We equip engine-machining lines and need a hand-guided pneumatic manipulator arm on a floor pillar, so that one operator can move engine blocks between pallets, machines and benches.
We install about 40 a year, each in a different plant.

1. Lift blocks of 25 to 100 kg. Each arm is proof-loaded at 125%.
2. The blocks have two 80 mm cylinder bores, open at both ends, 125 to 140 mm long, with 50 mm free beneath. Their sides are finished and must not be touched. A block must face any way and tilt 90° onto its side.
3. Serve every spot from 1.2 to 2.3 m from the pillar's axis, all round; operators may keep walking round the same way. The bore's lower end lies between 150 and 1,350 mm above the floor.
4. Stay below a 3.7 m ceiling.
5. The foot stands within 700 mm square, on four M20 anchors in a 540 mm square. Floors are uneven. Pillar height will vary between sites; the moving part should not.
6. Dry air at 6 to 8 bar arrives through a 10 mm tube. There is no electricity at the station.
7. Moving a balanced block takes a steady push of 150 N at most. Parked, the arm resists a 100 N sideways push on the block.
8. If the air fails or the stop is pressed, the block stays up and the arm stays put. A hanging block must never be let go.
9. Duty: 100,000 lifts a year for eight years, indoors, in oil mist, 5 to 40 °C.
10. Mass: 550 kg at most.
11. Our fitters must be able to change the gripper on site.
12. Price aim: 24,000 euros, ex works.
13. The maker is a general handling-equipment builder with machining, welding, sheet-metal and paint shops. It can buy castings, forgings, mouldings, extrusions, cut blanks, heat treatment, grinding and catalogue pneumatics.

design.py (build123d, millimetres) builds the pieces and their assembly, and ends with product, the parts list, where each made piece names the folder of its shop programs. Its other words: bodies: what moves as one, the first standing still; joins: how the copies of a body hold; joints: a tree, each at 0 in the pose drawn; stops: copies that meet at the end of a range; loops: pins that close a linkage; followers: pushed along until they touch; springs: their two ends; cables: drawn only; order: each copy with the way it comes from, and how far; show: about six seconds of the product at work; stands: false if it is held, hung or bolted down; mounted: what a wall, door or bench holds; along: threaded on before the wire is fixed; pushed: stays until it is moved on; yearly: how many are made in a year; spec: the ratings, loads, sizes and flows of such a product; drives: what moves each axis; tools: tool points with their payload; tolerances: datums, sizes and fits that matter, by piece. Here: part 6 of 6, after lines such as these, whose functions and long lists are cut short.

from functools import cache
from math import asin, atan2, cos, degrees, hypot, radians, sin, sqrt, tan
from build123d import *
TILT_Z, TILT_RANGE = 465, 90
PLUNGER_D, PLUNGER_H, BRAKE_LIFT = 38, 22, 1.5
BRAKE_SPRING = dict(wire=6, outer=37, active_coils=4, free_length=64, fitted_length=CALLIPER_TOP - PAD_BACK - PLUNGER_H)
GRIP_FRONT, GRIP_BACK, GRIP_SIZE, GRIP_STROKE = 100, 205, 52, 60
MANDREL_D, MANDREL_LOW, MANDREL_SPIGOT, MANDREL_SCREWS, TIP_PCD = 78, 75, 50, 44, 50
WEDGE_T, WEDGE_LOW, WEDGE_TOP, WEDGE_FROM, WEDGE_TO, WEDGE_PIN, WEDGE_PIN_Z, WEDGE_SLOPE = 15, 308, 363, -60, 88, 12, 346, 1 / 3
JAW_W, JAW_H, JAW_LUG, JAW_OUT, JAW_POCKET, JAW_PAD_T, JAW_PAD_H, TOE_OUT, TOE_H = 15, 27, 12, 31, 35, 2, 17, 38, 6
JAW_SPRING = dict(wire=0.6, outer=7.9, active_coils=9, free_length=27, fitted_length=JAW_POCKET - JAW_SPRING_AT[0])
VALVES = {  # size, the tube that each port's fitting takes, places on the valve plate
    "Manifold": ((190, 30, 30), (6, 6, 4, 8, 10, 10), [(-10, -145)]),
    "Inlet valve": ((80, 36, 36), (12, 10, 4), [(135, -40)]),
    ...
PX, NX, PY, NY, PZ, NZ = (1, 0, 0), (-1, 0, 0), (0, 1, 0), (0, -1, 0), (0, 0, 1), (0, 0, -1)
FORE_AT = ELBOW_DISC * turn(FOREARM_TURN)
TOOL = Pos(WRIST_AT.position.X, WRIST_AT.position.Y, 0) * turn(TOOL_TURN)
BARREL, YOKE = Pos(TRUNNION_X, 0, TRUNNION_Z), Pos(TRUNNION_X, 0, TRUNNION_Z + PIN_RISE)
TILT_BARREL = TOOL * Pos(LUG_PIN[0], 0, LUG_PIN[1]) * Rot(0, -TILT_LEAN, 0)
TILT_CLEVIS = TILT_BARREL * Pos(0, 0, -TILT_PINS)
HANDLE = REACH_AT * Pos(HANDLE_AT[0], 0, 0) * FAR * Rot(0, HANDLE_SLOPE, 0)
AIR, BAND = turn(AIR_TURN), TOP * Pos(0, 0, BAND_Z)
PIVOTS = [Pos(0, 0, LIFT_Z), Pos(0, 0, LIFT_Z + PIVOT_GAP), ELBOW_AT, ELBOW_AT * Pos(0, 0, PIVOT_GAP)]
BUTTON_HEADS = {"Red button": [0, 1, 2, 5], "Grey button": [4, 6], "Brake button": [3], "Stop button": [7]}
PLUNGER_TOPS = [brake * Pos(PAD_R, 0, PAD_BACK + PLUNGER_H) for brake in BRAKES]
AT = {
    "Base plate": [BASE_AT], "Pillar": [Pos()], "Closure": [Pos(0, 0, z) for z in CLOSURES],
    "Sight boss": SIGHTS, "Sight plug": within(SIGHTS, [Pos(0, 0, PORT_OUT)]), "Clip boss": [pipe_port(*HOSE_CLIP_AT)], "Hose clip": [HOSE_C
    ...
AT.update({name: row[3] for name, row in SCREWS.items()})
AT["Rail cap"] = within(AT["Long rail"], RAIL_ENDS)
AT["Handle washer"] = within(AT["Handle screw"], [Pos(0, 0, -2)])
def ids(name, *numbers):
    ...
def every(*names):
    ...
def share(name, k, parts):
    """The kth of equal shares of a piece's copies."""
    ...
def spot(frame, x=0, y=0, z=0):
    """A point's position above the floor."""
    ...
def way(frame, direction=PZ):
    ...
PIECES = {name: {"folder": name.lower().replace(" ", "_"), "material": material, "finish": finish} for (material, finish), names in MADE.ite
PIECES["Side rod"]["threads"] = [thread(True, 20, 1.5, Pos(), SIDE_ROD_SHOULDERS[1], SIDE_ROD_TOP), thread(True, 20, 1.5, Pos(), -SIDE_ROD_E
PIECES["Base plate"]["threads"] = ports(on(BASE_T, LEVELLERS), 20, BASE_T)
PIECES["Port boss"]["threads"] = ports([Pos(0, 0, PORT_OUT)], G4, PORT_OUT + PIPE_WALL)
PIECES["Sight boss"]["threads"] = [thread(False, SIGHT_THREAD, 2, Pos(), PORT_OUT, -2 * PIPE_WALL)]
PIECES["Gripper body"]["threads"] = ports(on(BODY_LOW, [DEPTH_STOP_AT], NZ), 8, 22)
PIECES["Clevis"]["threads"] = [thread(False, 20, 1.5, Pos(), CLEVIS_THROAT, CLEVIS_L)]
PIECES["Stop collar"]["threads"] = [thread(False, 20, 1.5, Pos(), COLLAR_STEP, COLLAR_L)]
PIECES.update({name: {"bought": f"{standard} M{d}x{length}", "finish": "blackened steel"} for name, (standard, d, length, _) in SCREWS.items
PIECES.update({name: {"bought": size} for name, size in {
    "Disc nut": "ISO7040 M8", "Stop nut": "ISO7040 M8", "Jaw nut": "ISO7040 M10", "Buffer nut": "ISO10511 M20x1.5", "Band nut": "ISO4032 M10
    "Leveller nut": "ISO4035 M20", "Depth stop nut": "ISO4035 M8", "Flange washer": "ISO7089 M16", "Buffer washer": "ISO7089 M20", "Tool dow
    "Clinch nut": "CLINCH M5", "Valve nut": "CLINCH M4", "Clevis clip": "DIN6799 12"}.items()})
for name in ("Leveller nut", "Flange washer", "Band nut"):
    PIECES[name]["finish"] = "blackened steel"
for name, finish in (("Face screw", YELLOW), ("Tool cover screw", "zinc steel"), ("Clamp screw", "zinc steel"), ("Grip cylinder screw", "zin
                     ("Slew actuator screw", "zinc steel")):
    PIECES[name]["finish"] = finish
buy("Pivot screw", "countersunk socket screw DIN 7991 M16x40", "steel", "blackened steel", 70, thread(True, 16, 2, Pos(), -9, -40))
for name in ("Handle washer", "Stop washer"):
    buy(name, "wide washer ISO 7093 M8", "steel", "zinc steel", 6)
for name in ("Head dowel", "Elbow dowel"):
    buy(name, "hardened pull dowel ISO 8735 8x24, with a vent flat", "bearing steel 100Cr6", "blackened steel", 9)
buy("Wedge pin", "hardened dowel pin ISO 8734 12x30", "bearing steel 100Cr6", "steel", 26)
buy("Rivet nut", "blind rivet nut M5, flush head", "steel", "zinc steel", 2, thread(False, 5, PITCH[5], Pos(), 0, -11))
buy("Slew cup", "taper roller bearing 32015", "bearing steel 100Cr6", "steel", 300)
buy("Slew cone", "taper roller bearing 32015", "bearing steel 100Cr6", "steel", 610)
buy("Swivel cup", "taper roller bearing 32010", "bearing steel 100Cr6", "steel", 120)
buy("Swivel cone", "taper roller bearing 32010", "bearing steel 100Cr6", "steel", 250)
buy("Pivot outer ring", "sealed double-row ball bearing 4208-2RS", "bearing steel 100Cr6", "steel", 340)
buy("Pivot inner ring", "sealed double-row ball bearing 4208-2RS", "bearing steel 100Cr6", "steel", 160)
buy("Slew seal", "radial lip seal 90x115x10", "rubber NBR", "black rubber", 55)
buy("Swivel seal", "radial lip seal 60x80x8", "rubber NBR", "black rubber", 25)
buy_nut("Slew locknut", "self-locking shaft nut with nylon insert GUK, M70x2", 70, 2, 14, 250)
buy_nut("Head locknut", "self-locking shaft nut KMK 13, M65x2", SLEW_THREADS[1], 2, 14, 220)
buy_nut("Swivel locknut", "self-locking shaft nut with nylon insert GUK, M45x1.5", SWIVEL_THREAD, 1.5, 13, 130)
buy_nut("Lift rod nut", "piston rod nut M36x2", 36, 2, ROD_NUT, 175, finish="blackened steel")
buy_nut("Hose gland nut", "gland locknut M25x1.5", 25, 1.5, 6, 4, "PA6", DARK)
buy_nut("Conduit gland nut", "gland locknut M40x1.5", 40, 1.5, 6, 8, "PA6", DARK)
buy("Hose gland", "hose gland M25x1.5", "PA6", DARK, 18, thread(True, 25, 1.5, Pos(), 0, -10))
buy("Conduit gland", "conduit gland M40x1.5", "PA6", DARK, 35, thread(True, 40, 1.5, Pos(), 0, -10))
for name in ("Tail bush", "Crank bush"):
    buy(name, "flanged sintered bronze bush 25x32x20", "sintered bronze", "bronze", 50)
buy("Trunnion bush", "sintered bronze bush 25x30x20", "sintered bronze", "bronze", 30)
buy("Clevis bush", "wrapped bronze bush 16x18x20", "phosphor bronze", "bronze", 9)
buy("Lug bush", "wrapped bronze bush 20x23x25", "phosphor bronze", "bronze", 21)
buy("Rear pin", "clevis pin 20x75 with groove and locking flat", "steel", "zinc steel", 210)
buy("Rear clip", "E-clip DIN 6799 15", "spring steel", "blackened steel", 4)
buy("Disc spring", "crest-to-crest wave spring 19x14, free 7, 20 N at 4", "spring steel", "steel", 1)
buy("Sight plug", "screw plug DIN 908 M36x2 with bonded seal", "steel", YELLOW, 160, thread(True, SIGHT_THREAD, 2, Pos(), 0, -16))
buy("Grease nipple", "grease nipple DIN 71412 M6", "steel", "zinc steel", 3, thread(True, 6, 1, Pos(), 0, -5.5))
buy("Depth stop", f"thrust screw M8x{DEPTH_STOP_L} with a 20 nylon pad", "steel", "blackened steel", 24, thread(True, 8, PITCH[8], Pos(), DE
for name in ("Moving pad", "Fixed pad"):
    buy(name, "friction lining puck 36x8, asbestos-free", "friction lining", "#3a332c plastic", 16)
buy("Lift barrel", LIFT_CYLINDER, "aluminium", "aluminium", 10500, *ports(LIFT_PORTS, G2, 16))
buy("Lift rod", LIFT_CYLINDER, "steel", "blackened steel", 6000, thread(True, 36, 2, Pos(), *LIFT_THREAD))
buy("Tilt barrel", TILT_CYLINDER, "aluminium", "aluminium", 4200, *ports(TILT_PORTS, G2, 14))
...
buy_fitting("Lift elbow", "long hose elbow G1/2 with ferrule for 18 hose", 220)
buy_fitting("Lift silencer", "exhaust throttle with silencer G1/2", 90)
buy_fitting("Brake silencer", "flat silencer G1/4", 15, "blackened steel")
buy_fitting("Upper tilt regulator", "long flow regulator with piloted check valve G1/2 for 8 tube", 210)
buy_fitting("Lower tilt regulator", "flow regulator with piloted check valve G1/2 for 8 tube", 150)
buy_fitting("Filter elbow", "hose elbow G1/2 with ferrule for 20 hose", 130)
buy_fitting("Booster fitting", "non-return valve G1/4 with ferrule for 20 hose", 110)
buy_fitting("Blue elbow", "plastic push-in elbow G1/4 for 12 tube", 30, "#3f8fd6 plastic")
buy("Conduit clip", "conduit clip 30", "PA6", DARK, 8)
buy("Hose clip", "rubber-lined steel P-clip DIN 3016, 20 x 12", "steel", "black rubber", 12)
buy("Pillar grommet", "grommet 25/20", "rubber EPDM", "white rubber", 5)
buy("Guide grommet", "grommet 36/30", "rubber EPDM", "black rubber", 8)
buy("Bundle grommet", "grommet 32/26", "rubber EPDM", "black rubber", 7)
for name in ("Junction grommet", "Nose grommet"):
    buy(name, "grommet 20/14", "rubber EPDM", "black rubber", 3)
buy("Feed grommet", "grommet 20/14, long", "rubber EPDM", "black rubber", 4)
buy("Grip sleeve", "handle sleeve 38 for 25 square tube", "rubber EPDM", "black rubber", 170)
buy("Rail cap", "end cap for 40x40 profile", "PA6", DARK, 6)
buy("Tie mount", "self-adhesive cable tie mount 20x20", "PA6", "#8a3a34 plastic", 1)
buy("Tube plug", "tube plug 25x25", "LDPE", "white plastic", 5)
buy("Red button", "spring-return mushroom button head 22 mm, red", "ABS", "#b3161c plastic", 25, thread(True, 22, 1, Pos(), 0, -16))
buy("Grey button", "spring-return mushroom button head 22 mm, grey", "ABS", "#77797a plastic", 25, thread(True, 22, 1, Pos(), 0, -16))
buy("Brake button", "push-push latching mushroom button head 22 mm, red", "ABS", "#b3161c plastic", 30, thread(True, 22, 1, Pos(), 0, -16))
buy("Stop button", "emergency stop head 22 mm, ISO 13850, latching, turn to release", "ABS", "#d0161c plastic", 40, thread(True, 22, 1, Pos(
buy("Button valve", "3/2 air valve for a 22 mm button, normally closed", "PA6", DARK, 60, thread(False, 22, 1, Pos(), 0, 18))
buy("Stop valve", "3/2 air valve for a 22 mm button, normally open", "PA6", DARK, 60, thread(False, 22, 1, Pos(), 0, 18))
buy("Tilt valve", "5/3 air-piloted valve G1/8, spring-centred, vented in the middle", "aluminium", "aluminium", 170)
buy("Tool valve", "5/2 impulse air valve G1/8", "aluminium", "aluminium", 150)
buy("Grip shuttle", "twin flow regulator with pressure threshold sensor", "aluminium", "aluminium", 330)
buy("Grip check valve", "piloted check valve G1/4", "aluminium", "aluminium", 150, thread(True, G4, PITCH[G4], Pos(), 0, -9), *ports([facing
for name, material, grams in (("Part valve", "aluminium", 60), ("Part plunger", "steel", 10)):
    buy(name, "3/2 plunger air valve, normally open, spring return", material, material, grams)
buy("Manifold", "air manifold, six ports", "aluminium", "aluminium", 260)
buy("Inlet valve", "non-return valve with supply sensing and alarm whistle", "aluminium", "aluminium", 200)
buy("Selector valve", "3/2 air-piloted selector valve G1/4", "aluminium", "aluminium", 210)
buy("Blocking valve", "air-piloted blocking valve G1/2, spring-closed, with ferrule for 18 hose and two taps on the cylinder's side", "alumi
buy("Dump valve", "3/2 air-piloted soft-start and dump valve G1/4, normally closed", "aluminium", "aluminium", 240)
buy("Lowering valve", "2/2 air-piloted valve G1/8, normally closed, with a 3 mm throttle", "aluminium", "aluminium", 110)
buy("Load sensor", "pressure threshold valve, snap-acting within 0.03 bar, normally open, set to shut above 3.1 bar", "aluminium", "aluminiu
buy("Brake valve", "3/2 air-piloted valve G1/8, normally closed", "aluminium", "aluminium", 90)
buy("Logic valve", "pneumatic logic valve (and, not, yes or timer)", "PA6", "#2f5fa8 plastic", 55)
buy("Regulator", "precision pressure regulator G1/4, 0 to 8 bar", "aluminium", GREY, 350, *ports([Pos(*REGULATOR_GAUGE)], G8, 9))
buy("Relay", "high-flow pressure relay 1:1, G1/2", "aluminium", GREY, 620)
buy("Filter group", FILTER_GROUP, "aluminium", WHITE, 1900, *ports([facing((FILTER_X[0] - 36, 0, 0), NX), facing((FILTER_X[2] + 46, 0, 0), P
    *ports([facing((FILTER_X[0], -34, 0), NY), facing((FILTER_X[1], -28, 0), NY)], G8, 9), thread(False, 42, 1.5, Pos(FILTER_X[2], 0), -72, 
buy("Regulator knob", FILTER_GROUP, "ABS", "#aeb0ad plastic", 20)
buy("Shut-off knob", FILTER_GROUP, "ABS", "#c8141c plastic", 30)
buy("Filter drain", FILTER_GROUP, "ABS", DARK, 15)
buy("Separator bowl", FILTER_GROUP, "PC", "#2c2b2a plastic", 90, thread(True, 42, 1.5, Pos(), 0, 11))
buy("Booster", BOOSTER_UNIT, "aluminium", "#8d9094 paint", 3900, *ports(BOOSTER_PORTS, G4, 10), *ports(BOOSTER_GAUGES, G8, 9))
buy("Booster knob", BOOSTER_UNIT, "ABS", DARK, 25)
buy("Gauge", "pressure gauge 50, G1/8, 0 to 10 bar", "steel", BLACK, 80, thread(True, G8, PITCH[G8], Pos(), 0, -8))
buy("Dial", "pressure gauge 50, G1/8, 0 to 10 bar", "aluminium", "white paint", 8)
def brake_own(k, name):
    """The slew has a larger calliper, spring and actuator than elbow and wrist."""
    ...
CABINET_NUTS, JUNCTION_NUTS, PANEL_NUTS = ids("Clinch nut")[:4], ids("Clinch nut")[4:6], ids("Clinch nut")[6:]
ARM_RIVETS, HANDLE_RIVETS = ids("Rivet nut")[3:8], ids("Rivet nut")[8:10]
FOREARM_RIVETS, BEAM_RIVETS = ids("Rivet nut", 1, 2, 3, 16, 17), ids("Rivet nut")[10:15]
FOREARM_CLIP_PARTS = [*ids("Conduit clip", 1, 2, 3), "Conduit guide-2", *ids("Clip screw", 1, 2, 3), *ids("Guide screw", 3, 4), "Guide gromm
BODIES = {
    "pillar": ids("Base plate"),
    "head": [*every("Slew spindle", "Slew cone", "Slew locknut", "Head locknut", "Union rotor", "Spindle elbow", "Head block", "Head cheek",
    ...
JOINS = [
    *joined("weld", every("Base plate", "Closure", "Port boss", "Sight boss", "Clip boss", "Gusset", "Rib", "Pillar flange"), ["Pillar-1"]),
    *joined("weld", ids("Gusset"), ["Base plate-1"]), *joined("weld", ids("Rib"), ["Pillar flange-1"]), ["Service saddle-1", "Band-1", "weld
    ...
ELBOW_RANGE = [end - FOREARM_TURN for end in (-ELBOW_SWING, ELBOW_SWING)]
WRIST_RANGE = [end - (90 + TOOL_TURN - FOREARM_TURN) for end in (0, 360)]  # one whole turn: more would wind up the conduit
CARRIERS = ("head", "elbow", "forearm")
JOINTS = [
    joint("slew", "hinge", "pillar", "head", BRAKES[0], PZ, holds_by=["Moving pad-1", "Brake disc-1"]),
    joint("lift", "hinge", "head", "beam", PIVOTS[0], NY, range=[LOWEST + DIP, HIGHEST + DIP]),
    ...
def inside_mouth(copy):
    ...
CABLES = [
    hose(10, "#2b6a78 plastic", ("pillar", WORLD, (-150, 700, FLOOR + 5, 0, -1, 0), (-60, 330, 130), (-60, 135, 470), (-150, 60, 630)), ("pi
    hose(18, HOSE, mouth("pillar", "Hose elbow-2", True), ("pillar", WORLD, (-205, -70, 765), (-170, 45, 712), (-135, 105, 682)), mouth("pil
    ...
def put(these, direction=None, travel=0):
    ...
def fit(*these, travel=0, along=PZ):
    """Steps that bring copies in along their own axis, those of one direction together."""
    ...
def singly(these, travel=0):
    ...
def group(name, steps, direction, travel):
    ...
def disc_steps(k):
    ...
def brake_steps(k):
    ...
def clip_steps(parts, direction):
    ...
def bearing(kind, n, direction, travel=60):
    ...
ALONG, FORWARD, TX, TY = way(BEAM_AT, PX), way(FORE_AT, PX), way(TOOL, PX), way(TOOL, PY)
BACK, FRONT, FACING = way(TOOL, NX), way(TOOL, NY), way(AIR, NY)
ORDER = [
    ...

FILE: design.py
    *singly(ids("Bar screw")), *fit("Rod end washer", "Rod end screw"),
    *group("forearm", [
        *put("Elbow hub"), *put("Forearm", FORWARD, 30), *put("Forearm strap", FORWARD, 30), *put("Hub flange", PZ, 20), *put("Wrist block", FORWARD, 20),
        *put("Elbow spindle", PZ, 160), *fit("Swivel locknut-3"), *disc_steps(1), *fit("Elbow stop", "Elbow stop screw", "Elbow buffer"),
        *fit(FOREARM_RIVETS), *bearing("Swivel", 3, NZ), *bearing("Swivel", 4, PZ), *fit("Swivel seal-2"), *clip_steps(FOREARM_CLIP_PARTS, way(FORE_AT, PY))], NZ, 220),
    *fit("Swivel locknut-1", "Swivel cap-1", share("Cap screw", 0, 2)), *brake_steps(1),
    *group("drop arm", [
        *put("Drop arm"), *put("Arm flange", PZ, 20), *put("Arm foot", NZ, 20), *put("Fork plate", NZ, 20), *put("Lug pad", BACK, 20), *put("Cylinder lug", BACK, 20), *fit("Lug bush", ARM_RIVETS),
        *put("Wrist spindle", PZ, 20), *fit("Wrist screw"), *disc_steps(2), *put("Stop slide", PZ, 10), *fit("Stop screw"), *fit("Stop washer", "Stop nut", travel=20)], NZ, 140),
    *fit("Swivel locknut-2", "Swivel cap-2", share("Cap screw", 1, 2)), *brake_steps(2),
    *group("gripper", [
        *put("Gripper body"), *put("Mandrel", NZ, 20), *fit("Mandrel screw", travel=135), *put("Shelf", TX, 20), *fit("Shelf screw"),
        *group("wedge", [*put("Wedge"), *put("Cone rod", NZ, 60), *fit("Wedge pin", travel=40)], PZ, 275),
        *put(every("Grip barrel", "Grip rod"), TX, 130), *fit("Grip cylinder screw", "Grip check valve"), *put(every("Part valve", "Part plunger"), BACK, 30), *fit("Part valve screw"),
        *[step for n in (1, 2, 3) for step in group(f"jaw {n}", [*put(f"Jaw-{n}"), *fit(f"Jaw pad-{n}", f"Jaw spring-{n}")], NZ, 45)],
        *fit("Mandrel tip", "Tip screw", "Grease nipple"), *group("depth stop", put("Depth stop") + put("Depth stop nut", PZ, 30), NZ, 30), *put("Tool post", PZ, 10),
        *group("top plate", [*put("Top plate"), *put("Thrust strip", NZ, 10), *fit("Strip screw", "Tool dowel", "Bumper")], PZ, 30),
        *group("crank", [*put("Crank"), *fit("Crank hub"), *put("Adapter", NZ, 10), *fit("Crank bush", "Clevis bush")], PZ, 30),
        *fit("Tool screw", "Face plate", "Face screw"), *put("Nose cover", BACK, 115), *put("Valve cover", PZ, 95), *fit("Tool cover screw", "Nose grommet", "Blue elbow-1")], BACK, 400),
    *fit("Tilt pin", travel=80), *fit("Tilt washer", "Tilt screw"), *put("Handle saddle", BACK, 90),
    *group("tilt cylinder", [*put(every("Tilt barrel", "Tilt rod")), *fit("Clevis nut", "Clevis", along=NZ, travel=50), *fit("Upper tilt regulator", "Lower tilt regulator")], way(TILT_BARREL, NX), 150),
    *fit("Rear pin", "Clevis pin", along=NZ, travel=90), *fit("Rear clip", "Clevis clip", along=NX, travel=30),
    *put("Tilt guard", FRONT, 80), *put("Rear guard", TY, 20), *fit("Guard screw", "Grip shuttle", "Shuttle screw"),
    *group("junction box", put("Junction base") + fit("Valve nut", "Bundle grommet") + fit(JUNCTION_NUTS, travel=5) + fit("Tilt valve", "Tool valve", "Tool valve screw"), TY, 80), *fit("Junction screw"),
    *group("junction cover", put("Junction cover") + fit("Junction grommet"), FRONT, 50), *fit("Junction cover screw"),
    *put("Handle clamp", TX, 20), *fit("Clamp screw"), *put("Handle arm-1", FRONT, 20), *put("Handle arm-2", TY, 20), *fit("Handle arm screw"),
    *put(["Handle block-1", "Handle spacer-1", "Handle spacer-2"], way(HANDLE), 60),
    *group("handle", put("Handle frame") + put("Grip sleeve", way(HANDLE, NX), 520) + fit("Tube plug", "Crush tube", HANDLE_RIVETS), way(HANDLE), 60), *fit("Handle washer", "Handle screw"),
    *group("button panel", put("Button panel") + fit(PANEL_NUTS, *BUTTON_HEADS, "Button valve", "Stop valve"), way(HANDLE), 90), *fit("Panel screw", "Panel end screw"),
    *put("Button box", way(HANDLE, NZ), 60), *fit("Box screw", "Tie mount", ids("Conduit clip", 4, 5), ids("Clip screw", 4, 5)),
    *put(every("Long rail", "Short rail"), PY, 20), *fit("Rail cap"),
    *group("cabinet", put("Cabinet") + fit(CABINET_NUTS, "Hose gland", "Hose gland nut", "Conduit gland", "Conduit gland nut"), PY, 20),
    *group("valve plate", put("Valve plate") + fit(*VALVES, "Regulator", "Relay", "Valve screw") + put(ids("Gauge", 5, 6) + ids("Dial", 5, 6), PY, 20), PY, 160),
    *fit("Cabinet screw"), *fit("Feed grommet", travel=14), *put("Cabinet lid", PY, 40), *fit("Lid screw"),
    *group("band", put("Band-1") + put("Service saddle", FACING, 20), way(BAND, NY), 130), *put("Band-2", way(BAND, PY), 130), *fit("Band bolt", "Band nut", "Service plate", "Saddle screw"),
    *group("filter group", [*put(every("Filter group", "Regulator knob", "Shut-off knob", "Filter drain", "Separator bowl")), *fit("Filter elbow"),
                            *put(ids("Gauge", 1, 2) + ids("Dial", 1, 2), FACING, 20)], FACING, 30), *fit("Filter screw"),
    *group("booster", [*put(every("Booster", "Booster knob")), *fit("Booster fitting", "Booster elbow", "Hose elbow-2", "Blue elbow-2"), *put(ids("Gauge", 3, 4) + ids("Dial", 3, 4), FACING, 20)], FACING, 30),
    *fit("Booster screw", "Hose clip", "Clip screw-9"),
]

BRAKE_JOINTS = ("slew brake", "elbow brake", "wrist brake")
product = {
    "name": "Pillar-mounted pneumatic manipulator for engine blocks",
    "yearly": 40,
    "pieces": PIECES,
    "bodies": BODIES,
    "joins": JOINS,
    "tolerances": {  # each block and its plates are match-reamed, numbered, and kept as a set
        "together": [*[["Head block", plate] for plate in ("Head cheek", "Far head cheek", "Head skirt")], *[["Elbow block", plate] for plate in ("Elbow cheek", "Far elbow cheek")]],
    },
    "joints": JOINTS,
    "stops": [
        *[{"joint": "elbow", "at": end, "between": [f"Elbow buffer-{n}", "Calliper-1"]} for n, end in enumerate(ELBOW_RANGE, 1)],
        *[{"joint": "wrist", "at": end, "between": ["Stop slide-1", "Brake disc-3"]} for end in WRIST_RANGE],
    ],
    "loops": [
        {"between": ["link", "elbow"], "at": spot(PIVOTS[3]), "axis": PY},
        {"between": ["lift rod", "beam"], "at": spot(YOKE), "axis": PY},
        {"between": ["tilt rod", "gripper"], "at": spot(TILT_CLEVIS), "axis": TY},
        {"between": ["wedge", "cone"], "type": "slot", "at": spot(TOOL, z=WEDGE_PIN_Z), "axis": TY, "along": way(TOOL, (1, 0, -WEDGE_SLOPE))},
    ],
    "followers": [
        *[{"joint": f"jaw {n}", "between": [f"Jaw-{n}", "Cone rod-1"], "toward": -1} for n in (1, 2, 3)],
        {"joint": "part valve", "between": ["Part plunger-1", "Wedge-1"], "toward": -1},
        {"joint": "wrist stop", "between": ["Stop screw-1", "Stop peg-1"], "pushed": True},
    ],
    "springs": [
        *[{"copy": brake_own(k, "Brake spring")[0], "from": [f"plunger {k + 1}", spot(place)], "to": [CARRIERS[k], spot(place, z=BRAKE_SPRING["fitted_length"])]} for k, place in enumerate(PLUNGER_TOPS)],
        *[{"copy": f"Jaw spring-{n}", "from": [f"jaw {n}", spot(place)], "to": ["gripper", spot(place, z=JAW_SPRING["fitted_length"])]} for n, place in enumerate(AT["Jaw spring"], 1)],
    ],
    "drives": [  # less their seals' friction: rated at the 7 bar that the booster and filter-regulator hold, peak at 8
        {"joint": "lift", "by": ["Lift barrel-1", "Lift rod-1"], "rated": 4300, "peak": 4900, "speed": 15},
        {"joint": "tilt", "by": ["Tilt barrel-1", "Tilt rod-1"], "rated": 515, "peak": 590, "speed": 30},
        {"joint": "grip", "by": ["Grip barrel-1", "Grip rod-1"], "rated": 830, "peak": 950, "speed": 60},
        {"joint": "slew brake", "by": ["Slew brake barrel-1", "Slew brake rod-1"], "rated": 3130, "peak": 3570, "speed": 15},
        *[{"joint": name, "by": [f"Brake barrel-{n}", f"Brake rod-{n}"], "rated": 1930, "peak": 2200, "speed": 15} for n, name in enumerate(BRAKE_JOINTS[1:], 1)],
    ],
    "tools": [{"on": "Mandrel-1", "at": spot(TOOL, z=MANDREL_LOW + JAW_H / 2), "payload_kg": 100}],
    "cables": CABLES,
    "order": ORDER,
    "show": [
        {"move": {"grip": GRIP_STROKE, **dict.fromkeys(BRAKE_JOINTS, BRAKE_LIFT)}, "seconds": 0.6},
        {"move": {"lift": 38, "elbow": 45}, "seconds": 1.6},
        {"move": {"slew": 70, "elbow": 95, "wrist": -70, "tilt": TILT_RANGE}, "seconds": 2},
        {"move": {"lift": 12, "slew": 40, "tilt": 0}, "seconds": 1.5},
        {"move": {"grip": 0}, "seconds": 0.4},
        {"move": {"lift": 0, "slew": 0, "elbow": 0, "wrist": 0}, "seconds": 1.5},
    ],
    "stands": False,
    "mounted": ["Base plate-1"],
    "spec": {
        "grams": 490000,
        "loads": [{"on": "Mandrel-1", "newtons": 981, "way": NZ}, {"in": "Pillar-1", "bar": 10}],
        "flows": [{"of": "air", "bar": 8, "in": inside_mouth(a), "out": inside_mouth(b), "bore": 6}
                  for a, b in (("Hose elbow-1", "Tank elbow-1"), ("Filter elbow-1", "Filter elbow-2"), ("Union fitting-1", "Spindle elbow-1"))],
    },
}
